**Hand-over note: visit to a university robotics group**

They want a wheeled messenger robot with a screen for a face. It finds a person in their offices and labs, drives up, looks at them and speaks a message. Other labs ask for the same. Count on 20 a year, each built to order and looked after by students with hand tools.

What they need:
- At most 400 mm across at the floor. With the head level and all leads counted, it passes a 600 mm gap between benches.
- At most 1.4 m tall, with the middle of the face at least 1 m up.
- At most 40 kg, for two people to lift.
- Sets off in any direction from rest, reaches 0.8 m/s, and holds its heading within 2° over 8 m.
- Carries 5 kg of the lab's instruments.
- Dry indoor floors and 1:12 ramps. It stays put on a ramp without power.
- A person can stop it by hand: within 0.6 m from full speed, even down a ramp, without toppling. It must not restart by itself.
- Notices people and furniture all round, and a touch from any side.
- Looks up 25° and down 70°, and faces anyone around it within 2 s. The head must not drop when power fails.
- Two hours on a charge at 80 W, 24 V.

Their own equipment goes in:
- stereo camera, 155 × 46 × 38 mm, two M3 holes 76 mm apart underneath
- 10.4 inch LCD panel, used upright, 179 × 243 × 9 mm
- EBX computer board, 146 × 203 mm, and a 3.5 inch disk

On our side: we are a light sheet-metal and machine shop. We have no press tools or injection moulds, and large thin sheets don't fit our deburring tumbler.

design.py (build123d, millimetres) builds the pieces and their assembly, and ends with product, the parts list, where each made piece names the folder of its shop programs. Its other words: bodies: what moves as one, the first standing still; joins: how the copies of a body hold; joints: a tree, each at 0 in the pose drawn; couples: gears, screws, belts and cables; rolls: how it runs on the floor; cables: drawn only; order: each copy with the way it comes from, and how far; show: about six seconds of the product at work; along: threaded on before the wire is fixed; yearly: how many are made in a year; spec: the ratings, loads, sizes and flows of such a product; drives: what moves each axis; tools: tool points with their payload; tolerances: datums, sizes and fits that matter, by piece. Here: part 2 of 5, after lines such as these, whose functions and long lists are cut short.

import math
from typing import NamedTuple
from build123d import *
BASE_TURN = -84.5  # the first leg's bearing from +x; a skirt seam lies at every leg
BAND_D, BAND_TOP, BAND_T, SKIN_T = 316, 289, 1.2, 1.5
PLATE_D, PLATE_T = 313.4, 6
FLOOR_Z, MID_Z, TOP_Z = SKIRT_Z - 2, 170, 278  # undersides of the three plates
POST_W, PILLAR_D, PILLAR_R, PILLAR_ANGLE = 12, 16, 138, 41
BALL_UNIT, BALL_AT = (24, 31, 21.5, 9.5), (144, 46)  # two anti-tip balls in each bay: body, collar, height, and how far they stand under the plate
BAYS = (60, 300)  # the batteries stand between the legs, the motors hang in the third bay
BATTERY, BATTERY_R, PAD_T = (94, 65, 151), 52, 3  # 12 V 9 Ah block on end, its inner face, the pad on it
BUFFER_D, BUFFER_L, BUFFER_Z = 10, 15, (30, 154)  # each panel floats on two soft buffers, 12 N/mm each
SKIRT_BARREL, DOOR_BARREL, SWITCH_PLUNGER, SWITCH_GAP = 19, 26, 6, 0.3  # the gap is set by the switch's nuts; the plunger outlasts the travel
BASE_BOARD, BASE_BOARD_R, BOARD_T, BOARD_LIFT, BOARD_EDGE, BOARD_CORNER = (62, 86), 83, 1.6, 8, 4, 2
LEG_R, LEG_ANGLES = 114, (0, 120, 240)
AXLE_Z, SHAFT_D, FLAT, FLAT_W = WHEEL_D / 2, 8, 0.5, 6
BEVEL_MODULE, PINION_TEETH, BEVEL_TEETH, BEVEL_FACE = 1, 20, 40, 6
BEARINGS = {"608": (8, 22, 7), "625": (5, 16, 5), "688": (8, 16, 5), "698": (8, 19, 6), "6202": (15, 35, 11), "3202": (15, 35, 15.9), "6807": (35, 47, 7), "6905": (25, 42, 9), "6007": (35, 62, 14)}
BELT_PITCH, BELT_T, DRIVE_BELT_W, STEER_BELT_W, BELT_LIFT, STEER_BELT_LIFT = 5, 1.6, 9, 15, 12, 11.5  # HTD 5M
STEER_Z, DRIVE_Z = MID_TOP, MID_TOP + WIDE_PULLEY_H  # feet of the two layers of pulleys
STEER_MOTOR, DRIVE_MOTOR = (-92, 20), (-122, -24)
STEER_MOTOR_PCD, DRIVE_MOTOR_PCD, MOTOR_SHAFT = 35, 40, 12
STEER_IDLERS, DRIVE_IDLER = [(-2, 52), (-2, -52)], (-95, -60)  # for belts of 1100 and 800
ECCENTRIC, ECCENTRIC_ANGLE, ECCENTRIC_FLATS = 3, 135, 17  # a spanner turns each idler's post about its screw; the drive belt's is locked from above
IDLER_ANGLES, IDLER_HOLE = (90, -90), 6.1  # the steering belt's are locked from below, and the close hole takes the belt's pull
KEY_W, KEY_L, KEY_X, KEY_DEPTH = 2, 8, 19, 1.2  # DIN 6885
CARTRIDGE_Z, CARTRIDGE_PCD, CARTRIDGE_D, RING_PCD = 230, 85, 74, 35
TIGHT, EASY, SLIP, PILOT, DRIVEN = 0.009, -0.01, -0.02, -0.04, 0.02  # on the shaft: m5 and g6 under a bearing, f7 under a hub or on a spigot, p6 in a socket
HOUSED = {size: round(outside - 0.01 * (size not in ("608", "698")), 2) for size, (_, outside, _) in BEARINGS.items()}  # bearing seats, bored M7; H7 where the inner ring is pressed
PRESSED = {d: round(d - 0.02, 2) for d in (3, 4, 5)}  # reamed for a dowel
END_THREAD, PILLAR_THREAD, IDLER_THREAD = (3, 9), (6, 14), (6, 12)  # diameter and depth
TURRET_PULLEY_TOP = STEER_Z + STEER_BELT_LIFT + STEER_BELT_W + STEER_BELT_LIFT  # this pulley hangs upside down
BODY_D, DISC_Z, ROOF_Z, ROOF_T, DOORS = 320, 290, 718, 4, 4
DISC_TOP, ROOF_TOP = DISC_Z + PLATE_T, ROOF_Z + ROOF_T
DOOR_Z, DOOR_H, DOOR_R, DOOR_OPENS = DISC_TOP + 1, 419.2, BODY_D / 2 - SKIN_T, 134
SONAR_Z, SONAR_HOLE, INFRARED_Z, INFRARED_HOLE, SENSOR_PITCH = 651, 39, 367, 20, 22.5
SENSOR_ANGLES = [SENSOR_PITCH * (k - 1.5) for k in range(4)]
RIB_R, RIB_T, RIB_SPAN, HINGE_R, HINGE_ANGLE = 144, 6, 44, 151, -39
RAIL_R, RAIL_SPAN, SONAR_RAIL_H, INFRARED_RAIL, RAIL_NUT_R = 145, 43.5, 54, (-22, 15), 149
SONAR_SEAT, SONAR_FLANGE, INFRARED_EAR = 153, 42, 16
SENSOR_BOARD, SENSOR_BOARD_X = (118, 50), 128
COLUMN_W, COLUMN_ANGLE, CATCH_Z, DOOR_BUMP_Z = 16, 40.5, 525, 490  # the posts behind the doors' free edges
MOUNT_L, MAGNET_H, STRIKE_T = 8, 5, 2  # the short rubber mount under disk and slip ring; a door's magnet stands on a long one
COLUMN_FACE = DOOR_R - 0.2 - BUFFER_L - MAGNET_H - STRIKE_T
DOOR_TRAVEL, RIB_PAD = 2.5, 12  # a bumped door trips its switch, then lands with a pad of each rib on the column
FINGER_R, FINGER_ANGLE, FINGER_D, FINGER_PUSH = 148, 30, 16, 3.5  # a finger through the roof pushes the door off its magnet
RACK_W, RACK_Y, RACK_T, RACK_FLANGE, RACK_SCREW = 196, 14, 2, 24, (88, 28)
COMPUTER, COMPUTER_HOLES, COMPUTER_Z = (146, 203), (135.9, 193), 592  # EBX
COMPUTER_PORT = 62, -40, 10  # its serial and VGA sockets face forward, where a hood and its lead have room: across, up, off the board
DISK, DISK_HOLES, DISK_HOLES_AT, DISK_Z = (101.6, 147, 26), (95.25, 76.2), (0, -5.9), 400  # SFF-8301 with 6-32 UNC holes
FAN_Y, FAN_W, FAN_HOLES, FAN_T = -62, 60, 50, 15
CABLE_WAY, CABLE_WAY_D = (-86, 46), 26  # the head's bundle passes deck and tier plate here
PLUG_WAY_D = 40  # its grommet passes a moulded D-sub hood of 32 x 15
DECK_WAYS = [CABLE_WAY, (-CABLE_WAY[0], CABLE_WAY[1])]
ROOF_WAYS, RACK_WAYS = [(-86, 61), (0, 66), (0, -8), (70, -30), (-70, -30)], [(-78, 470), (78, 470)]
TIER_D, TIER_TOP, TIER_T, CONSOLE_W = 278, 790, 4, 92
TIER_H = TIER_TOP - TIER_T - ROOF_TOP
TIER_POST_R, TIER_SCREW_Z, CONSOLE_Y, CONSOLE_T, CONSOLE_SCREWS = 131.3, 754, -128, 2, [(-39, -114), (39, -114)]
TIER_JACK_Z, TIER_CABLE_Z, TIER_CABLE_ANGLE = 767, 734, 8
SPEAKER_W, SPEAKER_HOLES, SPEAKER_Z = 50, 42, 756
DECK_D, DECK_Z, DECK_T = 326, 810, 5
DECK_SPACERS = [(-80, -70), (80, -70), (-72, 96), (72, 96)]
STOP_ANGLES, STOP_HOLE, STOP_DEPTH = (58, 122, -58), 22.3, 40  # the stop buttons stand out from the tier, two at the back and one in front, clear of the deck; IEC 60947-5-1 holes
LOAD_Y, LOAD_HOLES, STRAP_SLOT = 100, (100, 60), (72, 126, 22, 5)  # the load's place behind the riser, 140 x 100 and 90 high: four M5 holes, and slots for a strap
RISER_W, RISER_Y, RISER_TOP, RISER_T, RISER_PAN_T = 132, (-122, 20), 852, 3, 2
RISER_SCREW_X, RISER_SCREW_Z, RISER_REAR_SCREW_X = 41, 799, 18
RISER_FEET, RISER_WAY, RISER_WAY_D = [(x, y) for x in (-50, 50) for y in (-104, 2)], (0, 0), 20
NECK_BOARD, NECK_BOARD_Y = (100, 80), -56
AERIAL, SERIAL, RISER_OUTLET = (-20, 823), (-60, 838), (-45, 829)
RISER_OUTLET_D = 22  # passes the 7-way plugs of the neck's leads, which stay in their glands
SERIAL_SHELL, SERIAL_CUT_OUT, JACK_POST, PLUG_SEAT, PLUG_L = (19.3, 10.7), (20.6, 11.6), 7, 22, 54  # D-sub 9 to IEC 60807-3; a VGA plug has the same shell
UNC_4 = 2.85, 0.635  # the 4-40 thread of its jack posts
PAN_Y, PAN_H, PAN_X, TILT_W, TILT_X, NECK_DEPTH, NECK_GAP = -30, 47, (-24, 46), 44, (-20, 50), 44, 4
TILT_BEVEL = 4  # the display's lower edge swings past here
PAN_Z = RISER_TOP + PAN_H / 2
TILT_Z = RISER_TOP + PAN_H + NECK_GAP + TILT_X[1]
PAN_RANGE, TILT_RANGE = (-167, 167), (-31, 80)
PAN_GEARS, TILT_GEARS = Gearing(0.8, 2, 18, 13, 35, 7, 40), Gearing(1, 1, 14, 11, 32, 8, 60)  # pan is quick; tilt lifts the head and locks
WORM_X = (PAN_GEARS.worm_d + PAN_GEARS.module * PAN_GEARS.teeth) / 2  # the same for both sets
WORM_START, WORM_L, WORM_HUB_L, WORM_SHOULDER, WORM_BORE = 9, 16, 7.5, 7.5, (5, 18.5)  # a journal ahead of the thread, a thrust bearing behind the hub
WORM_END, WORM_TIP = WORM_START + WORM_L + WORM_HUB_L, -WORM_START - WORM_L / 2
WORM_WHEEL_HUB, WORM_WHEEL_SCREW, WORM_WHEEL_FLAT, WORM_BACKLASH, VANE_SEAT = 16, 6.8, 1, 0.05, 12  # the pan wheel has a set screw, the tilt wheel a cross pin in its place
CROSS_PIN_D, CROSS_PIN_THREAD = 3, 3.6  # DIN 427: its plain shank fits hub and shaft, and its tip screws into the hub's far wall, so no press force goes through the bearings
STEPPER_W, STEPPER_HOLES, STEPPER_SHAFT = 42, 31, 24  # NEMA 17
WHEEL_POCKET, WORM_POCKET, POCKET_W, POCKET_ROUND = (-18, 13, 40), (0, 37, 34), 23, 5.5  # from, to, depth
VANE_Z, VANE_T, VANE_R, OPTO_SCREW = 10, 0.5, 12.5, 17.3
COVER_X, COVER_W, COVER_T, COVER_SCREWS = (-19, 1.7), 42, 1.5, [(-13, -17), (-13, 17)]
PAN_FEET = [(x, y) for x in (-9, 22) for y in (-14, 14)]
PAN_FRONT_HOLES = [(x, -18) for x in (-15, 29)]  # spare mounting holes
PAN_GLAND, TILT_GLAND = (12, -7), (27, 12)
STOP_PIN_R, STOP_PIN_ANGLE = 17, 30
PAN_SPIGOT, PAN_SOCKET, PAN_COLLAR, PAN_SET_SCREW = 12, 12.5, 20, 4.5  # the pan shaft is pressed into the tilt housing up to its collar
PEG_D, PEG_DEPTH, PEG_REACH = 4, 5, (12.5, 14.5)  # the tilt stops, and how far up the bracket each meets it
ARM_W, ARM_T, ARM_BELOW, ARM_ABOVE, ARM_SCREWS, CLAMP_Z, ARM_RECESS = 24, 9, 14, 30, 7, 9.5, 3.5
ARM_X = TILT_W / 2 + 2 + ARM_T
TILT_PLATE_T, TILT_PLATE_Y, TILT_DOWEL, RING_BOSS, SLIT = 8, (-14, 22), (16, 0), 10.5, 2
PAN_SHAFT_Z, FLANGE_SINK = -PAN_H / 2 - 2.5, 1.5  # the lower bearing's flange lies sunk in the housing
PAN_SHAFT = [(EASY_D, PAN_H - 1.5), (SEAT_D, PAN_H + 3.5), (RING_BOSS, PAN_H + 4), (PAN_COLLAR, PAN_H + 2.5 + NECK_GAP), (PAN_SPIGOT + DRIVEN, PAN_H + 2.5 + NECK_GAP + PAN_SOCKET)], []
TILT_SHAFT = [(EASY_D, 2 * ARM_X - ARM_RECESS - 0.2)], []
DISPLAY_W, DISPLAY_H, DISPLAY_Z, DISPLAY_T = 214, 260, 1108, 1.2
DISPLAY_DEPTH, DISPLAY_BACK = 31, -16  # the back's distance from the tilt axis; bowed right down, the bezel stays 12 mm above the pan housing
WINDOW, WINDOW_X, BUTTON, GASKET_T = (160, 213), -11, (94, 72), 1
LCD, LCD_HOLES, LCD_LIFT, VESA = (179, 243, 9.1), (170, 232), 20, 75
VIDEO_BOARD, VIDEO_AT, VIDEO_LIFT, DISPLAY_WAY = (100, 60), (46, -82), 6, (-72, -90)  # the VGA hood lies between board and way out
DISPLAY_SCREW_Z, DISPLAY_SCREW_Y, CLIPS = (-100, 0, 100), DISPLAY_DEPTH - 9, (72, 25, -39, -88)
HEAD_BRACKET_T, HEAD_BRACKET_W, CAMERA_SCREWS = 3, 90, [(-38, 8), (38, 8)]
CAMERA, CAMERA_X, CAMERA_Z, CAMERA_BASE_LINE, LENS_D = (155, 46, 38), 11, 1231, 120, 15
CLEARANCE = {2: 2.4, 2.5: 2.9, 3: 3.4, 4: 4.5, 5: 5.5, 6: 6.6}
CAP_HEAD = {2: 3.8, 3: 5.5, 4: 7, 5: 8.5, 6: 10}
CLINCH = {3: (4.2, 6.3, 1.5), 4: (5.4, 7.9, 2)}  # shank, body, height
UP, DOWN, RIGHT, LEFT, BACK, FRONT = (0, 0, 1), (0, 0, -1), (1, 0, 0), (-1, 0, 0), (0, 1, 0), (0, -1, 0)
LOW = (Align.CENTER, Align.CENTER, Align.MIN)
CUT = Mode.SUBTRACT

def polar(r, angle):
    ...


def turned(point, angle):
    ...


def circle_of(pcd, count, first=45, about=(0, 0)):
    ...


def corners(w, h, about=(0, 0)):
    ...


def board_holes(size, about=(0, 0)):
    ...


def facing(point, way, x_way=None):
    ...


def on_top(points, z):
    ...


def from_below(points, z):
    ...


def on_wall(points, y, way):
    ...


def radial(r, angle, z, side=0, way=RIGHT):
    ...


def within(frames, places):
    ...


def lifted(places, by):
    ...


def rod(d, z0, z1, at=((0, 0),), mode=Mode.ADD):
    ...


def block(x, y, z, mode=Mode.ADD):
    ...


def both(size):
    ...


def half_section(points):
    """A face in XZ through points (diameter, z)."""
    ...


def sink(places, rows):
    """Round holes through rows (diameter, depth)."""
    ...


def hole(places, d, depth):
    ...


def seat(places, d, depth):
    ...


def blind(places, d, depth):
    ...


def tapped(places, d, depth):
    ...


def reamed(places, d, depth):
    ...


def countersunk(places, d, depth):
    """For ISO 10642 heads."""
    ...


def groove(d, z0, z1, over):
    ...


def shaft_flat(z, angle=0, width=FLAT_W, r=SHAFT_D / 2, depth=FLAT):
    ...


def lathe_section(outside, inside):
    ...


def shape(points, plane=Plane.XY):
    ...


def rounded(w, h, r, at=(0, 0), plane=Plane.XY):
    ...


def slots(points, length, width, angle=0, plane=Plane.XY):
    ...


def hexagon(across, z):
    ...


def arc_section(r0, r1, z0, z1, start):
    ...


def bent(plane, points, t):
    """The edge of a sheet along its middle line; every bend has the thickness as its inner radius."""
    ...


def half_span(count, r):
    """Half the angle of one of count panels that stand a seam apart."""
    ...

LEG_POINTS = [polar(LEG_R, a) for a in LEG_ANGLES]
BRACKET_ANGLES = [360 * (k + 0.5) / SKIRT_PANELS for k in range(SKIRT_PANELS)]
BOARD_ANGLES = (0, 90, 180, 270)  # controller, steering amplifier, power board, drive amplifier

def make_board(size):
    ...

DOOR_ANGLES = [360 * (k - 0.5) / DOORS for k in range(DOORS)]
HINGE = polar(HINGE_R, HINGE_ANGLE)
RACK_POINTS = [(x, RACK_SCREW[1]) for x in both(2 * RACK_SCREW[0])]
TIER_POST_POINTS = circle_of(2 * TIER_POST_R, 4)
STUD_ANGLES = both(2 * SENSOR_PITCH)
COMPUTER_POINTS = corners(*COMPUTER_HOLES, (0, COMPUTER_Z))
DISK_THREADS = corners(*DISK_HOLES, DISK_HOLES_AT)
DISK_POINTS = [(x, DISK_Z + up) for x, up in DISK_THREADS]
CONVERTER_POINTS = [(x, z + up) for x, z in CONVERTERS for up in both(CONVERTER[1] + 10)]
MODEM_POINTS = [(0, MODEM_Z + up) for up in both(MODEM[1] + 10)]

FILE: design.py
def make_rack():
    y, low, high = RACK_Y + RACK_T / 2, DISC_TOP + RACK_T / 2, ROOF_Z - RACK_T / 2
    with BuildPart() as rack:
        extrude(bent(Plane.YZ, [(RACK_Y + RACK_FLANGE, low), (y, low), (y, high), (RACK_Y + RACK_FLANGE, high)], RACK_T), RACK_W / 2, both=True)
        extrude(rounded(64, 40, 6, (0, DISC_TOP), Plane.XZ), 60, both=True, mode=CUT)  # an arch over the shaft's mouth
        hole(on_wall(RACK_WAYS, RACK_Y, FRONT), CABLE_WAY_D, RACK_T)
        hole(on_wall(COMPUTER_POINTS + CONVERTER_POINTS + MODEM_POINTS, RACK_Y, FRONT), CLINCH[3][0], RACK_T)
        hole(on_wall(DISK_POINTS, RACK_Y, FRONT), CLEARANCE[3], RACK_T)
        hole(from_below(RACK_POINTS, DISC_TOP), CLEARANCE[4], RACK_T)
        hole(on_top(RACK_POINTS, ROOF_Z), CLINCH[4][0], RACK_T)
    return rack.part


def make_door_skin():
    r, span = BODY_D / 2, half_span(DOORS, BODY_D / 2)
    with BuildPart() as skin:
        revolve(arc_section(DOOR_R, r, DOOR_Z, DOOR_Z + DOOR_H, -span), Axis.Z, 2 * span)
        hole([radial(r, a, SONAR_Z) for a in SENSOR_ANGLES], SONAR_HOLE, 5)
        hole([radial(r, a, INFRARED_Z) for a in SENSOR_ANGLES], INFRARED_HOLE, 5)
        hole([radial(r, a, z) for a in STUD_ANGLES for z in (SONAR_Z, INFRARED_Z)], 3, 3)  # flush studs, painted over
    return skin.part


def make_door_rib():
    with BuildPart() as rib:
        revolve(arc_section(RIB_R, DOOR_R, 0, RIB_T, HINGE_ANGLE - 3), Axis.Z, RIB_SPAN - HINGE_ANGLE + 3)
        with Locations(Rot(0, 0, COLUMN_ANGLE)):
            block((COLUMN_FACE + DOOR_TRAVEL, RIB_R + 2), both(RIB_PAD), (0, RIB_T))
        rod(FINGER_D, 0, RIB_T, [polar(FINGER_R - FINGER_PUSH, FINGER_ANGLE)], CUT)
        seat(on_top([HINGE], RIB_T), 7, RIB_T)
        seat(from_below([HINGE], 0), 7, RIB_T)
    return rib.part


def rail_blank(z0, z1):
    """An arc that lies in the door, with a flat behind each sensor, and slots that let it slide onto the two slanting studs."""
    with BuildPart() as rail:
        revolve(arc_section(RAIL_R, DOOR_R, z0, z1, -RAIL_SPAN), Axis.Z, 2 * RAIL_SPAN)
        corner = RAIL_R / math.cos(math.radians(SENSOR_PITCH / 2))
        extrude(shape([(0, 0), *(polar(corner, SENSOR_PITCH * k) for k in range(-2, 3))], Plane.XY.offset(z0)), z1 - z0, dir=UP, mode=CUT)
        for angle in STUD_ANGLES:
            side = math.copysign(1.9, angle)
            tip, root = turned((RAIL_NUT_R - 5, -side), angle), turned((DOOR_R + 2, side), angle)
            extrude(shape([tip, turned((RAIL_NUT_R - 5, side), angle), root, (root[0] + 3, tip[1])], Plane.XY.offset(-1.9)), 3.8, dir=UP, mode=CUT)
            hole([radial(RAIL_NUT_R, angle, 0)], 9, 6)
    return rail.part


def make_sonar_rail():
    bosses = [facing((SENSOR_BOARD_X, y, z), LEFT) for y, z in board_holes(SENSOR_BOARD)]
    with BuildPart() as rail:
        add(rail_blank(*both(SONAR_RAIL_H)))
        with Locations(*lifted(bosses, -14)):
            Cylinder(4, 14, align=LOW)
        blind(bosses, 2.3, 10)
        ring = RAIL_R - SONAR_SEAT + 3
        sink([radial(RAIL_R, a, 0, way=LEFT) for a in SENSOR_ANGLES],
             [(SONAR_FLANGE + 0.6, -1), (SONAR_FLANGE + 0.6, -ring - 2), (45, -ring - 2), (45, -ring), (SONAR_FLANGE + 0.6, -ring), (SONAR_FLANGE + 0.6, SONAR_SEAT - RAIL_R), (SONAR_HOLE, SONAR_SEAT - RAIL_R), (SONAR_HOLE, 15)])
    return rail.part


def make_infrared_rail():
    with BuildPart() as rail:
        add(rail_blank(*INFRARED_RAIL))
        seat([radial(RAIL_R, a, 0, way=LEFT) for a in SENSOR_ANGLES], INFRARED_HOLE, 15)
        blind([radial(RAIL_R, a, -INFRARED_EAR, way=LEFT) for a in SENSOR_ANGLES], 2.3, 9.5)
    return rail.part


def make_strike():
    with BuildPart() as strike:
        rod(16, 0, STRIKE_T)
    return strike.part


TIER_GAP = math.degrees(math.asin(CONSOLE_W / TIER_D))
TIER_VENTS = [a + 4.5 * k for a, most in ((90, 5), (150, 1), (30, 1)) for k in range(-most, most + 1)]


def make_tier_shroud():
    r = TIER_D / 2
    with BuildPart() as shroud:
        revolve(arc_section(r - SKIN_T, r, ROOF_TOP + 0.2, ROOF_TOP + TIER_H - 0.2, TIER_GAP - 90), Axis.Z, 360 - 2 * TIER_GAP)
        hole([radial(r, a, TIER_SCREW_Z) for a in (45, 135, -45)], CLEARANCE[4], 3)
        hole([radial(r, a, TIER_SCREW_Z) for a in STOP_ANGLES], STOP_HOLE, 3)
        hole([radial(r, 0, TIER_JACK_Z)], 8.2, 3)
        hole([radial(r, TIER_CABLE_ANGLE, TIER_CABLE_Z)], 12, 3)
        for angle in TIER_VENTS:  # the fan's outlet at the back
            extrude(slots([(0, 0)], 32, 5, 0, Plane(radial(r + 1, angle, TIER_SCREW_Z))), -4, mode=CUT)
    return shroud.part


def make_tier_post():
    with BuildPart() as post:
        block(both(POST_W), both(POST_W), (0, TIER_H))
        tapped([Rot(180, 0, 0), Pos(0, 0, TIER_H)], 4, 10)
        hole([radial(POST_W / 2, 0, TIER_SCREW_Z - ROOF_TOP)], 4, POST_W)
    return post.part


def make_console():
    y, low = CONSOLE_Y + CONSOLE_T / 2, ROOF_TOP + CONSOLE_T / 2
    with BuildPart() as console:
        extrude(bent(Plane.YZ, [(y, ROOF_TOP + TIER_H - 0.4), (y, low), (CONSOLE_Y + 21, low)], CONSOLE_T), CONSOLE_W / 2 + 2, both=True)
        extrude(slots([(0, SPEAKER_Z + 6 * k) for k in range(-2, 3)], 28, 2.5, 0, Plane.XZ.offset(-y)), 2, both=True, mode=CUT)
        hole(on_wall(corners(SPEAKER_HOLES, SPEAKER_HOLES, (0, SPEAKER_Z)), CONSOLE_Y, FRONT), 3, CONSOLE_T)
        hole(from_below(CONSOLE_SCREWS, ROOF_TOP), CLEARANCE[4], CONSOLE_T)
    return console.part


def make_tier_plate():
    with BuildPart() as plate:
        rod(TIER_D, 0, TIER_T)
        rod(CABLE_WAY_D, 0, TIER_T, [RISER_WAY], CUT)
        rod(PLUG_WAY_D, 0, TIER_T, DECK_WAYS, CUT)
        countersunk(on_top(TIER_POST_POINTS, TIER_T), 4, TIER_T)
        rod(4, 0, TIER_T, DECK_SPACERS + RISER_FEET, CUT)
    return plate.part


def make_deck():
    with BuildPart() as deck:
        rod(DECK_D, 0, DECK_T)
        extrude(rounded(RISER_W + 4, RISER_Y[1] - RISER_Y[0] + 4, 3, (0, sum(RISER_Y) / 2)), DECK_T, mode=CUT)
        rod(PLUG_WAY_D, 0, DECK_T, DECK_WAYS, CUT)
        rod(5, 0, DECK_T, corners(*LOAD_HOLES, (0, LOAD_Y)), CUT)
        extrude(slots([(x, STRAP_SLOT[1]) for x in both(2 * STRAP_SLOT[0])], *STRAP_SLOT[2:], 90), DECK_T, mode=CUT)
        countersunk(on_top(DECK_SPACERS, DECK_T), 4, DECK_T)
    return deck.part


RISER_SCREWS = on_wall([(x, RISER_SCREW_Z) for x in both(2 * RISER_SCREW_X)], RISER_Y[0], FRONT) + on_wall([(x, RISER_SCREW_Z) for x in both(2 * RISER_REAR_SCREW_X)], RISER_Y[1], BACK)
SERIAL_PLACE = facing((RISER_W / 2, *SERIAL), RIGHT, BACK)
SERIAL_PITCH = 25  # D-sub 9
SERIAL_SCREWS = [(x, 0) for x in both(SERIAL_PITCH)]


def make_riser_pan():
    t, top = RISER_PAN_T, RISER_TOP - RISER_T - 0.3
    x, low = (RISER_W - t) / 2, TIER_TOP + t / 2
    front, rear = RISER_Y[0] + RISER_T, RISER_Y[1] - RISER_T
    with BuildPart() as pan:
        extrude(bent(Plane.XZ.offset(-rear + 0.3), [(-x, top), (-x, low), (x, low), (x, top)], t), rear - front - 0.6)
        fillet(pan.edges().filter_by(Axis.X).group_by(Axis.Z)[-1], RISER_T + 0.5)
        for y in (front, rear):  # reliefs beside the lips
            block(both(108), (y - 3 * t, y + 3 * t), (low - t, low + t), CUT)
        extrude(bent(Plane.YZ, [(front + t / 2, low + 15), (front + t / 2, low), (rear - t / 2, low), (rear - t / 2, low + 15)], t), 52, both=True)
        hole(lifted(RISER_SCREWS, -RISER_T), CLINCH[4][0], t)
        rod(CLEARANCE[4], low - t, low + t, RISER_FEET, CUT)
        rod(RISER_WAY_D, low - t, low + t, [RISER_WAY], CUT)
        rod(CLINCH[3][0], low - t, low + t, board_holes(NECK_BOARD, (0, NECK_BOARD_Y)), CUT)
        hole([facing((-RISER_W / 2, *AERIAL), LEFT)], 6.2, t)
        extrude(rounded(*SERIAL_CUT_OUT, 2, plane=Plane(SERIAL_PLACE)), -t, mode=CUT)
        extrude(slots([(0, 0)], SERIAL_PITCH, 3.1, plane=Plane(SERIAL_PLACE)), -t, mode=CUT)
    return pan.part


def make_riser_cover():
    t, low = RISER_T, TIER_TOP + 0.5
    front, rear, top = RISER_Y[0] + t / 2, RISER_Y[1] - t / 2, RISER_TOP - t / 2
    with BuildPart() as cover:
        extrude(bent(Plane.YZ, [(front, low), (front, top), (rear, top), (rear, low)], t), RISER_W / 2, both=True)
        hole(RISER_SCREWS, CLEARANCE[4], t)
        hole(on_top([(x, PAN_Y + y) for x, y in PAN_FEET], RISER_TOP), CLEARANCE[4], t)
        hole([Pos(0, PAN_Y, RISER_TOP)], 16, t)  # room for the pan shaft's clip
        hole(on_wall([RISER_OUTLET], RISER_Y[1], BACK), RISER_OUTLET_D, t)
    return cover.part


# ---------------------------------------------------------------- Neck: the wheel's shaft is z, the worm lies along y, the motor is at the back
NECK_BACK = NECK_DEPTH / 2
STEPPER_POINTS = corners(STEPPER_HOLES, STEPPER_HOLES, (WORM_X, 0))
NECK_POCKETS = [*(((x1 - x0, POCKET_W, POCKET_ROUND, ((x0 + x1) / 2, 0)), depth) for x0, x1, depth in (WHEEL_POCKET, WORM_POCKET)),
                ((8, 14, 2.5, (0, OPTO_SCREW - 3.7)), 5), ((8, 10, 2.5, (0, VANE_Z + 0.25)), 13.2)]  # wheel, worm, switch ear, switch
PEG_POINTS = [turned((reach, side * (ARM_W + PEG_D) / 2), 180 + end + side) for side, end, reach in zip((-1, 1), TILT_RANGE, PEG_REACH)]  # a degree beyond each end


def worm_box(x, height):
    """What the two neck housings share: gear pocket, the worm's bearing seat, switch recess, motor and cover screws."""
    with BuildPart() as box:
        block(x, both(NECK_DEPTH), both(height))
        for outline, depth in NECK_POCKETS:
            extrude(rounded(*outline, Plane.XZ.offset(-NECK_BACK)), depth, mode=CUT)
        worm_seat = on_wall([(WORM_X, 0)], NECK_BACK - WORM_POCKET[2], BACK)
        seat(worm_seat, HOUSED["625"], BEARINGS["625"][2])
        hole(worm_seat, 13, BEARINGS["625"][2] + 1)
        tapped(on_wall([(0, OPTO_SCREW)], NECK_BACK - 5, BACK), 2, 5)
        tapped(on_wall(COVER_SCREWS, NECK_BACK, BACK), 2.5, 6)
        sink(on_wall(STEPPER_POINTS, -NECK_BACK, FRONT), [(6, 0), (6, 3), (3.5, 3), (3.5, NECK_DEPTH)])  # oversize: the worm's bearing lines the motor up
        rod(HOUSED["688"], *both(height), mode=CUT)  # one bore for both flanged bearings
    return box.part


def make_pan_housing():
    with BuildPart() as housing:
        add(worm_box(PAN_X, PAN_H))
        hole(from_below([(0, 0)], -PAN_H / 2), 19, FLANGE_SINK)
        seat(from_below([(0, 0)], FLANGE_SINK - PAN_H / 2), HOUSED["688"], 1)
        seat([Pos(0, 0, PAN_H / 2)], BEARINGS["688"][1], PAN_H / 2)  # H7: the upper bearing comes pressed on its shaft
        tapped(from_below(PAN_FEET, -PAN_H / 2), 4, 8)
        tapped(on_wall(PAN_FRONT_HOLES, -NECK_BACK, FRONT), 4, 8)
        reamed(on_top([polar(STOP_PIN_R, STOP_PIN_ANGLE + 180)], PAN_H / 2), PRESSED[3], 5)
        hole([facing((PAN_X[0], *PAN_GLAND), LEFT)], 8, 13)
    return housing.part


def make_tilt_housing():
    foot = facing((TILT_X[1], 0, 0), RIGHT, UP)
    with BuildPart() as housing:
        add(worm_box(TILT_X, TILT_W))
        seat([Pos(0, 0, TILT_W / 2), *from_below([(0, 0)], -TILT_W / 2)], HOUSED["688"], 1)
        chamfer(housing.edges().filter_by(Axis.Z).group_by(Axis.X)[0].sort_by(Axis.Y)[0], TILT_BEVEL)
        seat([foot], PAN_SPIGOT, TILT_X[1] - WORM_POCKET[1])
        sink([facing((TILT_X[1] - PAN_SET_SCREW, 0, side * TILT_W / 2), (0, 0, side)) for side in (-1, 1)], [(4.5, 0), (4.5, 8), (4, 8), (4, TILT_W / 2)])
        reamed(within(foot, on_top([polar(STOP_PIN_R, -STOP_PIN_ANGLE)], 0)), PRESSED[3], 5)
        reamed(from_below(PEG_POINTS, -TILT_W / 2), PRESSED[PEG_D], PEG_DEPTH)
        hole(from_below([TILT_GLAND], -TILT_W / 2), 8, 12)
    return housing.part


def make_gear_cover():
    with BuildPart() as cover:
        extrude(rounded(COVER_X[1] - COVER_X[0], COVER_W, 1.5, (sum(COVER_X) / 2, 0)), COVER_T)
        extrude(slots([(COVER_X[1], 7)], 5, 4.5), COVER_T, mode=CUT)  # for the motor's leads
        rod(CLEARANCE[2.5], 0, COVER_T, COVER_SCREWS, CUT)
    return cover.part


def worm_groove(gears, depth):
    """Width of the worm's groove at that depth under the pitch line."""
    return math.pi * gears.module / 2 + WORM_BACKLASH - 2 * depth * math.tan(math.radians(20))


def worm_phase(gears):
    """Where a groove crosses +x; a tooth then stands in the middle of the mesh."""
    return WORM_START + WORM_L / 2 + gears.lead / 4 - math.pi * gears.module / 2


def worm_blank(gears):
    bore, _, width = BEARINGS["625"]
    return [(bore + EASY, width), (WORM_SHOULDER, WORM_START), (gears.worm_d + 2 * gears.module, WORM_START + WORM_L), (gears.hub_d, WORM_END)], []


def threaded_worm(gears):
    root, over = 1.25 * gears.module, 1.1 * gears.module
    flanks = [(gears.worm_d - 2 * depth, side * worm_groove(gears, depth) / 2) for depth, side in ((root, -1), (-over, -1), (-over, 1), (root, 1))]
    turn = Solid.sweep(half_section(flanks), Wire(Edge.make_helix(gears.lead, gears.lead, gears.worm_d / 2)), is_frenet=True)
    turns = math.ceil(WORM_L / 2 / gears.lead + 0.5)
    with BuildPart() as worm:
        revolve(lathe_section(*worm_blank(gears)), Axis.Z)
        for start in range(gears.starts):
            for k in range(-turns, turns + 1):
                add(Pos(0, 0, worm_phase(gears) + (k + start / gears.starts - 0.25) * gears.lead) * Rot(0, 0, -90) * turn, mode=CUT)
        reamed([Pos(0, 0, WORM_END)], *WORM_BORE)
        seat([Pos(0, 0, WORM_END)], WORM_BORE[0], 1)
        hole([radial(gears.hub_d / 2, 0, WORM_END - WORM_HUB_L / 2)], 3, gears.hub_d / 2)
    return worm.part


def make_worm():
    return threaded_worm(PAN_GEARS)


def make_tilt_worm():
    return threaded_worm(TILT_GEARS)


def flank(module, teeth, backlash):
    """An involute flank from root to tip: (radius, angle from the tooth's middle)."""
    pitch = module * teeth / 2
    base, root, tip = pitch * math.cos(math.radians(20)), pitch - 1.25 * module, pitch + 1.1 * module
    unwound = lambda r: math.tan(angle := math.acos(min(base / r, 1))) - angle
    half = (math.pi * module / 2 - backlash) / 2 / pitch + unwound(pitch)
    return [(r, half - unwound(r)) for r in (root + (tip - root) * k / 4 for k in range(5))]


def tooth_gap(module, teeth, backlash):
    """Points of the gap between two teeth, about +x: up one flank and down the other."""
    side = [(r * math.cos(math.pi / teeth - a), r * math.sin(math.pi / teeth - a)) for r, a in flank(module, teeth, backlash)]
    return side, [(x, -y) for x, y in side[::-1]]


def gap_wire(up, down):
    return Wire([Edge.make_spline(up), Edge.make_line(up[-1], down[0]), Edge.make_spline(down), Edge.make_line(down[-1], up[0])])


def hobbed_flank(gears, z, side):
    """One flank of a wheel's tooth gap about +x, z off the middle plane, from root to tip. There the worm's section is a rack, and the flank is what that rack rolls out."""
    worm, pitch, slope, spiral = gears.worm_d / 2, gears.module * gears.teeth / 2, math.tan(math.radians(20)), gears.lead / 2 / math.pi
    tip, root = (math.sqrt((worm + k * gears.module) ** 2 - z * z) for k in (1.2, -1.15))
    points = []
    for u in (tip + (root - tip) * k / 5 for k in range(6)):
        r = math.hypot(u, z)
        y = side * ((math.pi * gears.module + WORM_BACKLASH) / 4 - (r - worm) * slope) + spiral * math.atan2(z, u)
        touch = (u - worm) / (side * slope * u / r + spiral * z / r ** 2)
        for along in [touch] if points else [0, 0.7 * touch, touch]:  # the hob's corner cuts the root
            points.append(Vector(WORM_X - u, along, z).rotate(Axis.Z, math.degrees((y - along) / pitch)))
    return points


def throated_wheel(gears):
    """A stock bronze wheel, hobbed radially so that its teeth wrap the worm and bear on a line; bore, hub and vane seat are finished by its supplier."""
    middle, top = gears.wheel_w / 2, gears.wheel_w / 2 + VANE_Z
    blank = [(gears.module * (gears.teeth + 2.5), gears.wheel_w), (WORM_WHEEL_HUB, top), (VANE_SEAT, top + 1)], [(SHAFT_D, top + 1)]
    gap = Solid.make_loft([gap_wire(hobbed_flank(gears, z, 1), hobbed_flank(gears, z, -1)[::-1]) for z in ((middle + 0.2) * k / 3 for k in range(-3, 4))])
    with BuildPart() as wheel:
        revolve(lathe_section(*blank), Axis.Z)
        with Locations((0, 0, middle)):
            Torus(WORM_X, gears.worm_d / 2 - gears.module, rotation=(0, 0, 180 / gears.teeth), mode=CUT)
            with PolarLocations(0, gears.teeth):
                add(gap, mode=CUT)
    return wheel.part


def make_worm_wheel():
    with BuildPart() as wheel:
        add(throated_wheel(PAN_GEARS))
        hole([radial(WORM_WHEEL_HUB / 2, 90, PAN_GEARS.wheel_w / 2 + WORM_WHEEL_SCREW)], 5, WORM_WHEEL_HUB / 2)
    return wheel.part


def make_tilt_worm_wheel():
    with BuildPart() as wheel:
        add(throated_wheel(TILT_GEARS))
        hole([radial(WORM_WHEEL_HUB / 2, 90, TILT_GEARS.wheel_w / 2 + WORM_WHEEL_SCREW)], CROSS_PIN_D, WORM_WHEEL_HUB)
    return wheel.part


def make_vane():
    with BuildPart() as vane:
        rod(2 * VANE_R, 0, VANE_T)
        block((0, VANE_R), both(2 * VANE_R), (0, VANE_T), CUT)  # the switch is dark on one side of home and lit on the other
        rod(WORM_WHEEL_HUB, 0, VANE_T)
        rod(VANE_SEAT + 0.1, 0, VANE_T, mode=CUT)
    return vane.part


PAN_CLIP = 6, -PAN_H / 2 - 0.75 - PAN_SHAFT_Z, -PAN_H / 2 - PAN_SHAFT_Z  # groove for DIN 6799 6
PAN_FLAT = TILT_Z - TILT_X[1] + PAN_SET_SCREW - PAN_Z - PAN_SHAFT_Z


def make_pan_shaft():
    with BuildPart() as shaft:
        revolve(lathe_section(*PAN_SHAFT), Axis.Z)
        groove(*PAN_CLIP, over=SHAFT_D)
        shaft_flat(WORM_WHEEL_SCREW - PAN_SHAFT_Z, 90, depth=WORM_WHEEL_FLAT)
        for angle in (0, 180):
            shaft_flat(PAN_FLAT, angle, r=PAN_SPIGOT / 2)
    return shaft.part

def make_tilt_shaft():
    with BuildPart() as shaft:
        revolve(lathe_section(*TILT_SHAFT), Axis.Z)
        hole([radial(SHAFT_D / 2, 90, ARM_X + WORM_WHEEL_SCREW)], CROSS_PIN_D, SHAFT_D)
        hole([radial(SHAFT_D / 2, 90, ARM_T / 2)], 3, SHAFT_D)
        tapped([Pos(0, 0, TILT_SHAFT[0][-1][1])], *END_THREAD)
    return shaft.part


def tilt_arm(corner):
    """A tilt bracket: z is its thickness, from the outer face to the boss that bears on the inner ring; y is up."""
    with BuildPart() as arm:
        block(both(ARM_W), (-ARM_BELOW, ARM_ABOVE), (0, ARM_T))
        fillet(arm.edges().filter_by(Axis.Z).group_by(Axis.Y)[0], corner)
        rod(RING_BOSS, ARM_T, ARM_T + 1)
        seat([Pos(0, 0, ARM_T + 1)], SHAFT_D, ARM_T + 1)
        tapped(on_wall([(x, ARM_T / 2) for x in both(2 * ARM_SCREWS)], ARM_ABOVE, BACK), 3, 8)
    return arm.part


def make_pinned_bracket():
    with BuildPart() as bracket:
        add(tilt_arm(6))  # its foot swings past the pegs
        hole([facing((ARM_W / 2, 0, ARM_T / 2), RIGHT)], PRESSED[3], ARM_W)
    return bracket.part


def make_clamp_bracket():
    with BuildPart() as bracket:
        add(tilt_arm(3))
        rod(13, 0, ARM_RECESS, mode=CUT)
        block(both(SLIT), (-ARM_BELOW, 0), (0, ARM_T + 1), CUT)
        sink([facing((-ARM_W / 2, -CLAMP_Z, ARM_T / 2), LEFT)], [(6, 0), (6, 4), (CLEARANCE[3], 4), (CLEARANCE[3], ARM_W / 2), (3, ARM_W / 2), (3, ARM_W)])
    return bracket.part


TILT_PLATE_POINTS = corners(2 * ARM_X - ARM_T, 2 * ARM_SCREWS)


def make_tilt_plate():
    with BuildPart() as plate:
        extrude(rounded(2 * ARM_X, TILT_PLATE_Y[1] - TILT_PLATE_Y[0], 2, (0, sum(TILT_PLATE_Y) / 2)), TILT_PLATE_T)
        countersunk(on_top(TILT_PLATE_POINTS, TILT_PLATE_T), 3, TILT_PLATE_T)
        rod(6.35, 0, TILT_PLATE_T, mode=CUT)  # 1/4-20 UNC camera thread
        rod(PRESSED[3], 0, TILT_PLATE_T, [TILT_DOWEL], CUT)
    return plate.part


# ---------------------------------------------------------------- Head: the bracket about the tilt axis, the display about the middle of its face
HEAD_FOOT, HEAD_SHELF, HEAD_MIDDLE = ARM_ABOVE + TILT_PLATE_T, CAMERA_Z - TILT_Z, DISPLAY_Z - TILT_Z
VIDEO_POINTS = board_holes(VIDEO_BOARD, VIDEO_AT)
LCD_POINTS = corners(*LCD_HOLES, (WINDOW_X, 0))
DISPLAY_SCREWS = [facing((side * DISPLAY_W / 2, DISPLAY_SCREW_Y, z), (side, 0, 0)) for side in (-1, 1) for z in DISPLAY_SCREW_Z]


def make_head_bracket():
    t = HEAD_BRACKET_T
    y, low, high = DISPLAY_BACK + t / 2, HEAD_FOOT + t / 2, HEAD_SHELF - t / 2
    with BuildPart() as bracket:
        extrude(bent(Plane.YZ, [(NECK_BACK, low), (y, low), (y, high), (NECK_BACK, high)], t), HEAD_BRACKET_W / 2, both=True)
        for side in (-1, 1):
            waist = [(side * ARM_X, 0), (side * ARM_X, HEAD_FOOT + 20), (side * HEAD_BRACKET_W / 2, HEAD_MIDDLE - 50), (side * HEAD_BRACKET_W, 0)]
            extrude(shape(waist, Plane.XZ), 40, both=True, mode=CUT)
        for z, w, h in ((HEAD_MIDDLE - 72, 30, 44), (HEAD_MIDDLE, 56, 80), (HEAD_MIDDLE + 78, 62, 52)):
            extrude(rounded(w, h, 10, (0, z), Plane.XZ), 40, mode=CUT)
        hole(on_wall(corners(VESA, VESA, (0, HEAD_MIDDLE)), DISPLAY_BACK, FRONT), CLEARANCE[4], t)  # VESA 75
        hole(from_below([(0, 0)], HEAD_FOOT), 6.6, t)
        hole(from_below([TILT_DOWEL], HEAD_FOOT), 3.2, t)
        hole(on_top([(0, 0)], HEAD_SHELF), 10, t)  # for the key of the camera bolt
        hole(on_top(CAMERA_SCREWS, HEAD_SHELF), CLEARANCE[3], t)
    return bracket.part


def make_bezel():
    t = DISPLAY_T
    x, z, ear = (DISPLAY_W - t) / 2, (DISPLAY_H - t) / 2, 3 * t
    with BuildPart() as bezel:
        extrude(bent(Plane.XY, [(-x, DISPLAY_DEPTH), (-x, t / 2), (x, t / 2), (x, DISPLAY_DEPTH)], t), DISPLAY_H / 2 - 2 * t - 0.3, both=True)
        extrude(bent(Plane.YZ, [(DISPLAY_DEPTH, -z), (t / 2, -z), (t / 2, z), (DISPLAY_DEPTH, z)], t), DISPLAY_W / 2 - 2 * t - 0.3, both=True)
        for side in (-1, 1):  # the flanges close the corners beyond the bends
            block(both(DISPLAY_W), (ear, DISPLAY_DEPTH), (side * (z - t / 2), side * (z + t / 2)))
            block((side * (x - t / 2), side * (x + t / 2)), (ear, DISPLAY_DEPTH), both(DISPLAY_H - 2 * t - 0.9))
        extrude(rounded(*WINDOW, 1, (WINDOW_X, 0), Plane.XZ), -t, mode=CUT)
        hole(on_wall([BUTTON], 0, FRONT), 10.2, t)
        hole(DISPLAY_SCREWS, CLEARANCE[3], t)
    return bezel.part


def make_display_back():
    t = DISPLAY_T
    x, y = DISPLAY_W / 2 - 1.5 * t - 0.05, DISPLAY_DEPTH - t / 2
    with BuildPart() as back:
        extrude(bent(Plane.XY, [(-x, DISPLAY_SCREW_Y - 7), (-x, y), (x, y), (x, DISPLAY_SCREW_Y - 7)], t), DISPLAY_H / 2 - t - 0.3, both=True)
        hole(lifted(DISPLAY_SCREWS, -t), CLINCH[3][0], 2 * t)
        hole(on_wall(corners(VESA, VESA), DISPLAY_DEPTH, BACK), CLINCH[4][0], t)  # VESA 75
        hole(on_wall(LCD_POINTS + VIDEO_POINTS, DISPLAY_DEPTH, BACK), CLINCH[3][0], t)
        hole(on_wall([DISPLAY_WAY], DISPLAY_DEPTH, BACK), PLUG_WAY_D, t)
        extrude(slots([(x, z) for x in (-72, 66) for z in range(20, 90, 12)], 24, 3, 0, Plane.XZ.offset(-y)), t, both=True, mode=CUT)
    return back.part


def make_screen_gasket():
    with BuildPart() as gasket:
        extrude(rounded(WINDOW[0] + 12, WINDOW[1] + 12, 2), GASKET_T)
        extrude(rounded(WINDOW[0] + 1, WINDOW[1] + 1, 1), GASKET_T, mode=CUT)
    return gasket.part


# ---------------------------------------------------------------- Standard parts
def make_screw(head, d, length):
    """Socket screws: "cap" ISO 4762, "button" ISO 7380, "flat" ISO 10642, "set" ISO 4026."""
    tip = [(0, -length), (0.76 * d, -length), (d, 0.12 * d - length)]
    wide = CAP_HEAD.get(d, 1.5 * d) if head == "cap" else 1.9 * d
    top = {"cap": [(d, 0), (wide, 0), (wide, 0.9 * d), (0.9 * wide, d)], "button": [(d, 0), (wide, 0), (wide, 0.08 * d), (0.9 * wide, 0.22 * d), (0.66 * wide, 0.42 * d), (0.41 * wide, 0.55 * d)],
           "flat": [(d, -0.62 * d), (2.24 * d, 0)], "set": [(d, 0)]}[head]
    with BuildPart() as screw:
        revolve(half_section(tip + top + [(0, top[-1][1])]), Axis.Z)
        extrude(hexagon({"cap": 0.78, "set": 0.5}.get(head, 0.62) * d, top[-1][1]), -0.42 * d, mode=CUT)
    return screw.part


def make_tapping_screw():
    with BuildPart() as screw:
        revolve(half_section([(0, -9.5), (0.6, -9.5), (2.9, -7.2), (2.9, 0), (5.5, 0), (5.5, 1.3), (3.6, 2.4), (0, 2.4)]), Axis.Z)
        for x, y in ((2.8, 0.7), (0.7, 2.8)):
            block(both(x), both(y), (1.2, 2.4), CUT)
    return screw.part


def make_ring(bore, outside, t):
    with BuildPart() as ring:
        rod(outside, 0, t)
        rod(bore, 0, t, mode=CUT)
    return ring.part


def make_nut(d, across, t):
    with BuildPart() as nut:
        extrude(hexagon(across, 0), t)
        rod(d, 0, t, mode=CUT)
    return nut.part


def make_pin(d, length, blunt=0):
    """A dowel, or with one blunt end a self-clinching stud."""
    c = 0.1 * d
    with BuildPart() as pin:
        revolve(half_section([(0, 0), *([(d, 0)] if blunt else [(d - 2 * c, 0), (d, c)]), (d, length - c), (d - 2 * c, length), (0, length)]), Axis.Z)
    return pin.part


def make_shank_screw(d, length):
    """DIN 427, from its tip at z = 0 to the slot."""
    with BuildPart() as screw:
        add(make_pin(d, length))
        block(both(0.4), both(d), (length - 1, length), CUT)
    return screw.part


def make_clinch_nut(d):
    shank, body, height = CLINCH[d]
    with BuildPart() as nut:
        revolve(half_section([(d, -0.9), (shank, -0.9), (shank, 0), (body, 0), (body, height), (d, height)]), Axis.Z)
    return nut.part


def make_hex_spacer(d, length):
    with BuildPart() as spacer:
        extrude(hexagon({3: 5.5, 4: 7}[d], 0), length)
        rod(d, -6, 0)
        hole([Pos(0, 0, length)], d, min(length - 2, 10))
    return spacer.part


def race(size):
    bore, outside, _ = BEARINGS[size]
    return round(bore + 0.32 * (outside - bore), 1)


def make_inner_ring(size):
    bore, _, w = BEARINGS[size]
    with BuildPart() as ring:
        revolve(half_section([(bore + 0.6, 0), (race(size), 0), (race(size), w), (bore + 0.6, w), (bore, w - 0.3), (bore, 0.3)]), Axis.Z)
    return ring.part


def make_outer_ring(size, flange=0):
    _, outside, w = BEARINGS[size]
    top = [(outside, w - 1), (flange, w - 1), (flange, w)] if flange else [(outside, w - 0.3), (outside - 0.6, w)]
    with BuildPart() as ring:
        revolve(half_section([(race(size) + 0.5, 0), (outside - 0.6, 0), (outside, 0.3), *top, (race(size) + 0.5, w)]), Axis.Z)
    return ring.part


def make_circlip(bore, outside, t, gap):
    with BuildPart() as clip:
        add(make_ring(bore, outside, t))
        block((0, outside), both(gap), (0, t), CUT)
    return clip.part


def make_key():
    with BuildPart() as key:
        extrude(slots([(0, 0)], KEY_L - KEY_W, KEY_W), KEY_W)
    return key.part


def make_locknut():
    with BuildPart() as nut:  # KM 7
        revolve(half_section([(35, 0), (52, 0), (52, 5.5), (43, 8), (35, 8)]), Axis.Z)
        with PolarLocations(26, 4):
            Box(4, 5, 20, mode=CUT)
    return nut.part


def make_round(*rows):
    """A bought part of one round outline through rows (diameter, z)."""
    with BuildPart() as part:
        revolve(half_section(rows), Axis.Z)
    return part.part


def make_grommet(hole_d, t):
    return make_round((hole_d - 3, -t - 1.5), (hole_d + 3, -t - 1.5), (hole_d + 3, -t), (hole_d, -t), (hole_d, 0), (hole_d + 3, 0), (hole_d + 3, 1.5), (hole_d - 3, 1.5))


BUFFER_SOCKET = {BUFFER_L: 4.5, MOUNT_L: 4}
M3_STUD, DISK_STUD = (3, 0.5, 6), (3.5, 0.794, 4)  # diameter, pitch, length


def make_buffer(length, stud=M3_STUD):
    """Rubber buffer with a stud under z = 0 and an M3 socket on top."""
    with BuildPart() as buffer:
        rod(BUFFER_D, 0, length)
        rod(stud[0], -stud[2], 0)
        hole([Pos(0, 0, length)], 3, BUFFER_SOCKET[length])
    return buffer.part


# ---------------------------------------------------------------- Bought units
def make_bevel(teeth, mate, front, back, hub, screw):
    """A stock straight bevel gear about its cone's apex, finished with a boss for the inner ring and a set screw."""
    cone, reach = math.atan2(teeth, mate), BEVEL_MODULE * math.hypot(teeth, mate) / 2
    virtual, toe = teeth / math.cos(cone), 1 - BEVEL_FACE / reach
    spot = lambda up, side=0, f=1: Vector(reach * math.sin(cone) + up * math.cos(cone), side, reach * math.cos(cone) - up * math.sin(cone)) * f
    row = lambda up, f=1: (2 * spot(up, 0, f).X, spot(up, 0, f).Z)
    sides = tooth_gap(BEVEL_MODULE, virtual, 0.1)
    gap = Solid.make_loft([gap_wire(*([spot(x - BEVEL_MODULE * virtual / 2, y, f) for x, y in side] for side in sides)) for f in (toe - 0.1, 1.03)], ruled=True)
    heel, boss = row(-2.4), 11.4
    with BuildPart() as gear:
        revolve(half_section([(SHAFT_D, front), (row(-2.2, toe)[0], front), row(1, toe), row(1), heel, (min(hub, heel[0] - 0.2), heel[1] + 0.1), (min(hub, heel[0] - 0.2), back - 1), (boss, back - 1), (boss, back), (SHAFT_D, back)]), Axis.Z)
        with PolarLocations(0, teeth, 180 / teeth * (teeth > mate)):
            add(gap, mode=CUT)
        hole([radial(hub / 2, 0, screw)], 4, hub / 2)
    return gear.part


def belt_outline(wheels, grow):
    """Round wheels (centre, radius) anticlockwise; a negative radius bears on the belt's back."""
    runs = []
    for (a, ra), (b, rb) in zip(wheels, wheels[1:] + wheels[:1]):
        out = Vector(*polar(1, math.degrees(math.atan2(b[1] - a[1], b[0] - a[0]) - math.asin((rb - ra) / math.dist(a, b))) - 90))
        runs.append((Vector(a) + out * (ra + grow), Vector(b) + out * (rb + grow)))
    return Face(Wire([edge for (p, q), (after, _) in zip(runs, runs[1:] + runs[:1]) for edge in (Edge.make_line(p, q), Edge.make_tangent_arc(q, q - p, after))]))


def make_belt(wheels, width):
    with BuildPart() as belt:
        extrude(belt_outline(wheels, BELT_T / 2), width, dir=UP)
        extrude(belt_outline(wheels, -BELT_T / 2), width, dir=UP, mode=CUT)
    return belt.part


def make_gearmotor(d, length, pilot, pcd, brake=0):
    """From the back: encoder, brake, motor, gear head."""
    back = -length - brake
    tail = [(0, back), (d - 12, back), (d - 10, back + 2), (d - 10, back + 16), *([(d - 6, back + 16), (d - 6, 16 - length)] if brake else [])]
    with BuildPart() as motor:
        revolve(half_section([*tail, (d - 2, 16 - length), (d - 2, -52), (d, -52), (d, 0), (pilot, 0), (pilot, 3), (15.2, 3), (15.2, -20), (0, -20)]), Axis.Z)
        hole(on_top(circle_of(pcd, 4), 0), 4, 8)
    return motor.part


def make_gearmotor_shaft(pulley):
    end = PLATE_T + pulley - 1
    with BuildPart() as shaft:
        rod(15, -19.8, PLATE_T)
        rod(MOTOR_SHAFT + SLIP, PLATE_T, end)
        shaft_flat(end - (pulley - 4) / 2, width=pulley - 2, r=MOTOR_SHAFT / 2)
        hole([Pos(0, 0, end)], 4, 10)
    return shaft.part


def make_battery():
    with BuildPart() as battery:
        block((0, BATTERY[0]), both(BATTERY[1]), (0, BATTERY[2]))
        fillet(battery.edges(), 2.5)
        for y in (-20, 20):
            block((BATTERY[0], BATTERY[0] + 6), (y - 3.15, y + 3.15), (135, 135.8))
    return battery.part


def make_ball_unit():
    """The collar's face is z = 0, and the ball is below it."""
    body, collar, height, under = BALL_UNIT
    ball = 15.875
    with BuildPart() as unit:
        revolve(half_section([(0, -6), (18, -6), (body, -2.5), (collar, -2), (collar, 0), (body, 0), (body, height - under - 1), (body - 2, height - under), (0, height - under)]), Axis.Z)
        with Locations((0, 0, ball / 2 - under)):
            Sphere(ball / 2)
    return unit.part


def make_slip_ring():
    with BuildPart() as ring:
        revolve(half_section([(0, -45), (25, -45), (25, -3), (45, -3), (45, 0), (16.2, 0), (16.2, -20), (0, -20)]), Axis.Z)
        rod(CLEARANCE[3], -3, 0, circle_of(RING_PCD, 3, 0), CUT)
    return ring.part


def make_switch(thread, body, plunger):
    """A switch on an M8 x 1 barrel under z = 0, with a hexagon body."""
    with BuildPart() as switch:
        rod(8, -thread, 0)
        extrude(hexagon(12, 0), body)
        rod(4, body, body + plunger)
    return switch.part


def make_contact_switch(barrel):
    """An M8 x 1 barrel behind its plunger's tip at z = 0."""
    with BuildPart() as switch:
        rod(4, -SWITCH_PLUNGER, 0)
        rod(8, -SWITCH_PLUNGER - barrel, -SWITCH_PLUNGER)
    return switch.part


def make_rocker_switch():
    with BuildPart() as switch:
        block(both(19), both(12.7), (-11, 0))
        block(both(21), both(15), (0, 2))
        extrude(shape([(-8.3, 2), (8.3, 2), (8.3, 5.1), (-8.3, 3)], Plane.XZ), 5, both=True)
        for x in (-3.5, 3.5):
            block((x - 0.4, x + 0.4), both(4.8), (-17.1, -11))
    return switch.part


def make_infrared_sensor():
    with BuildPart() as sensor:
        rod(INFRARED_HOLE - 0.6, -10, 0)
        extrude(rounded(INFRARED_EAR + 17, 24, 4, (-INFRARED_EAR / 2 + 3.5, 0)), 1.6)
        rod(3.2, 0, 1.6, [(-INFRARED_EAR, 0)], CUT)
        with Locations((0, 4.5, -10), (0, -4.5, -10)):
            Sphere(2.5)
    return sensor.part


COMPUTER_SOCKETS = [Pos(x, *COMPUTER_PORT[1:]) * Rot(0, 0, 90) for x in both(2 * COMPUTER_PORT[0])]
VIDEO_SOCKET = facing((-VIDEO_BOARD[0] / 2, 0, 5.8), LEFT, BACK)


def make_board_socket():
    """A D-sub socket with its jack posts, as a bought board carries it."""
    with BuildPart() as socket:
        extrude(rounded(31, 12.5, 1, plane=Plane.XY.offset(1)), -COMPUTER_PORT[2])
        extrude(rounded(16.4, 8, 2), JACK_POST)
        rod(4.75, 0, JACK_POST, SERIAL_SCREWS)
        hole(on_top(SERIAL_SCREWS, JACK_POST), UNC_4[0], 5)
    return socket.part


def make_computer():
    with BuildPart() as computer:
        extrude(rounded(*COMPUTER, BOARD_CORNER), BOARD_T)
        rod(3.2, 0, BOARD_T, corners(*COMPUTER_HOLES), CUT)
        block((-30, 30), (10, 70), (BOARD_T, 8))
        with Locations((0, 40, 8)), GridLocations(7, 0, 9, 1):
            Box(2, 60, 24, align=LOW)
        for x, y, h in (((-66, 66), (-14, -8), 28), ((-50, -20), (-60, -30), 4), ((10, 40), (-60, -30), 4), ((-26, 26), (-94, -86), 10), ((32, 60), (-94, -86), 10), ((-60, -32), (-94, -86), 10), ((-40, 40), (86, 94), 10), ((52, 71), (10, 80), 15), ((-71, -54), (10, 80), 13)):
            block(x, y, (BOARD_T, h))
        with Locations(*COMPUTER_SOCKETS):
            add(make_board_socket())
    return computer.part


def make_disk():
    with BuildPart() as disk:
        extrude(rounded(*DISK[:2], 3), DISK[2])
        rod(88, DISK[2], DISK[2] + 0.6, [(0, 22)])
        hole(from_below(DISK_THREADS, 0), DISK_STUD[0], 5)
    return disk.part


def make_flanged_box(w, h, t):
    with BuildPart() as box:
        extrude(rounded(w, h, 3), t)
        extrude(rounded(w - 10, h + 20, 3), 1.5)
        rod(CLEARANCE[3], 0, 1.5, [(0, y) for y in both(h + 10)], CUT)
        with Locations((0, 0, t)), GridLocations(8, 0, int(w / 8) - 1, 1):
            Box(3, h - 16, 4, mode=CUT)
    return box.part


def make_fan():
    with BuildPart() as fan:
        extrude(rounded(FAN_W, FAN_W, 4), FAN_T)
        rod(FAN_W - 3, 0, FAN_T, mode=CUT)
        rod(26, 0, FAN_T - 1)
        with PolarLocations(20, 4):
            Box(19, 3, 2, align=LOW)
        with Locations((0, 0, 8)), PolarLocations(19, 7):
            Box(15, 13, 1, rotation=(35, 0, 0))
        rod(CLEARANCE[4], 0, FAN_T, corners(FAN_HOLES, FAN_HOLES), CUT)
    return fan.part


def make_speaker():
    with BuildPart() as speaker:
        extrude(rounded(SPEAKER_W, SPEAKER_W, 4), 4)
        revolve(half_section([(0, 4), (44, 4), (28, 12), (28, 18), (0, 18)]), Axis.Z)
        sink([Rot(180, 0, 0)], [(43, 0), (14, 8)])
        rod(CLEARANCE[3], 0, 4, corners(SPEAKER_HOLES, SPEAKER_HOLES), CUT)
    return speaker.part


def make_serial_socket():
    with BuildPart() as socket:
        extrude(rounded(31, 12.5, 1), 1)
        extrude(rounded(16.4, 8, 2), 7)
        extrude(rounded(*SERIAL_SHELL, 2.5), -4)
        extrude(rounded(13, 5, 1), -8)
        rod(3.1, 0, 1, SERIAL_SCREWS, CUT)
    return socket.part


def make_jack_post():
    with BuildPart() as post:
        extrude(hexagon(4.75, 0), JACK_POST - 1)
        rod(UNC_4[0], -6.4, 0)
        hole([Pos(0, 0, JACK_POST - 1)], UNC_4[0], 5)
    return post.part


def make_supply_plug():
    """Angled: its shank fills the socket, and its lead leaves along the tier."""
    with BuildPart() as plug:
        rod(5.5, -6.9, 2)
        block(both(10), (-5, 14), (2, 13))
    return plug.part


def make_serial_plug():
    with BuildPart() as plug:
        extrude(shape([(-16, JACK_POST), (16, JACK_POST), (16, PLUG_SEAT + 2), (7, 42), (-7, 42), (-16, PLUG_SEAT + 2)], Plane.XZ), 7.5, both=True)
        fillet(plug.edges(), 1.5)
        extrude(rounded(17.6, 9.2, 2.5, plane=Plane.XY.offset(1.5)), 6)
        extrude(rounded(16.37, 7.97, 2), 7, mode=CUT)
        rod(9, 42, PLUG_L)
        sink(on_top(SERIAL_SCREWS, 42), [(6, 0), (6, 42 - PLUG_SEAT), (3.1, 42 - PLUG_SEAT), (3.1, 42 - JACK_POST)])
    return plug.part


def make_plug_screw():
    tip = JACK_POST - 4 - PLUG_SEAT
    return make_round((0, tip), (UNC_4[0], tip), (UNC_4[0], 0), (5.5, 0), (5.5, 18), (0, 18))


def make_stepper(length):
    with BuildPart() as motor:
        block(both(STEPPER_W), both(STEPPER_W), (-length, 0))
        chamfer(motor.edges().filter_by(Axis.Z), 4)
        rod(22, 0, 2)
        rod(5.1, -20, 2, mode=CUT)
        hole(on_top(corners(STEPPER_HOLES, STEPPER_HOLES), 0), 3, 4.8)
    return motor.part


def make_stepper_shaft():
    with BuildPart() as shaft:
        rod(5 + SLIP, -19.9, STEPPER_SHAFT)
        shaft_flat(STEPPER_SHAFT - 8, width=18, r=2.5)
    return shaft.part


def make_optical_switch():
    with BuildPart() as switch:
        block(both(6), (9, NECK_BACK - 3), (VANE_Z - 3.25, VANE_Z + 3.75))
        block(both(6), (9, 14.5), (VANE_Z - 1.25, VANE_Z + 1.75), CUT)
        block(both(6), (NECK_BACK - 5, NECK_BACK - 3), (VANE_Z, OPTO_SCREW + 2.7))
        hole(on_wall([(0, OPTO_SCREW)], NECK_BACK - 3, BACK), 2.2, 2)
    return switch.part


def make_gland():
    with BuildPart() as gland:
        revolve(half_section([(5.2, -6), (8, -6), (8, 0), (9, 0), (9, 7), (11, 7), (11, 17), (8, 20), (5.2, 20)]), Axis.Z)
        extrude(hexagon(11, 0), 3)
        extrude(hexagon(12, 8), 8)
        rod(5.2, -6, 20, mode=CUT)
    return gland.part


def make_lcd():
    with BuildPart() as lcd:
        extrude(rounded(*LCD[:2], 1), LCD[2])
        with Locations(*on_top(corners(*LCD_HOLES), 2)):
            Box(9.2, 11.2, LCD[2], align=LOW, mode=CUT)
        rod(3.2, 0, 2, corners(*LCD_HOLES), CUT)
    return lcd.part


def make_video_board():
    with BuildPart() as board:
        add(make_board(VIDEO_BOARD))
        for x, y, h in (((-14, 14), (-14, 14), 4), ((-50, -40), (-22.5, -16.5), 9), ((22, 42), (-18, 18), 9)):
            block(x, y, (BOARD_T, h))
        with Locations(VIDEO_SOCKET):
            add(make_board_socket())
    return board.part


def make_cable_clip():
    with BuildPart() as clip:
        extrude(rounded(14, 14, 2), 2.5)
        with Locations(Pos(0, 0, 7.2) * Rot(0, 90, 0)):
            Cylinder(5.2, 3)
            Cylinder(4.2, 3, mode=CUT)
        block(both(4), both(4), (11.8, 15))
    return clip.part


def make_cable_tie(bundle):
    with BuildPart() as tie:
        rod(bundle + 2, *both(3))
        block((bundle / 2 + 0.2, bundle / 2 + 4.7), both(4.5), both(4.5))
        rod(bundle, *both(4.5), mode=CUT)
    return tie.part


CAMERA_LENSES = [(x, CAMERA[2] / 2) for x in both(CAMERA_BASE_LINE)]
CAMERA_LAMP = [(-10, CAMERA[2] / 2 - 1)]
CAMERA_Y = DISPLAY_BACK + 2


def make_camera():
    with BuildPart() as camera:
        block(both(CAMERA[0]), (0, CAMERA[1]), (0, CAMERA[2]))
        fillet(camera.edges(), 2.5)
        hole(on_wall(CAMERA_LENSES, 0, FRONT), LENS_D, 10)
        hole(on_wall(CAMERA_LAMP, 0, FRONT), 5, 4)
        hole(from_below([(x - CAMERA_X, y - CAMERA_Y) for x, y in CAMERA_SCREWS], 0), 3, 7)
    return camera.part


# ---------------------------------------------------------------- Where the copies stand
HERE, FLIP, BASE = Location(), Rot(180, 0, 0), Rot(0, 0, BASE_TURN)
LEGS = [Pos(*turned(p, BASE_TURN), 0) for p in LEG_POINTS]
SKIRTS = [BASE * Rot(0, 0, a) for a in BRACKET_ANGLES]
BATTERY_BAYS = [BASE * Rot(0, 0, a) for a in BAYS]
DOOR_FRAMES = [Rot(0, 0, a) for a in DOOR_ANGLES]
MOTORS = [BASE * Pos(*STEER_MOTOR, MID_Z), BASE * Pos(*DRIVE_MOTOR, DRIVE_Z - PLATE_T)]
MOTOR_PULLEYS = [motor * Pos(0, 0, PLATE_T) * Rot(0, 0, 135) for motor in MOTORS]
IDLERS = [BASE * Pos(*at, STEER_Z) * Rot(0, 0, angle) for at, angle in zip(STEER_IDLERS, IDLER_ANGLES)]
TENSIONER = BASE * Pos(*DRIVE_IDLER, DRIVE_Z) * Rot(0, 0, ECCENTRIC_ANGLE)
STEER_PULLEYS = [BASE * Rot(0, 0, a) * Pos(LEG_R, 0, STEER_Z) * Rot(0, 0, 90) for a in LEG_ANGLES] + [Pos(0, 0, TURRET_PULLEY_TOP) * FLIP]
BASE_BOARDS = [BASE * Rot(0, 0, a) * Pos(BASE_BOARD_R, 0, TOP_Z - BOARD_LIFT) * FLIP for a in BOARD_ANGLES]
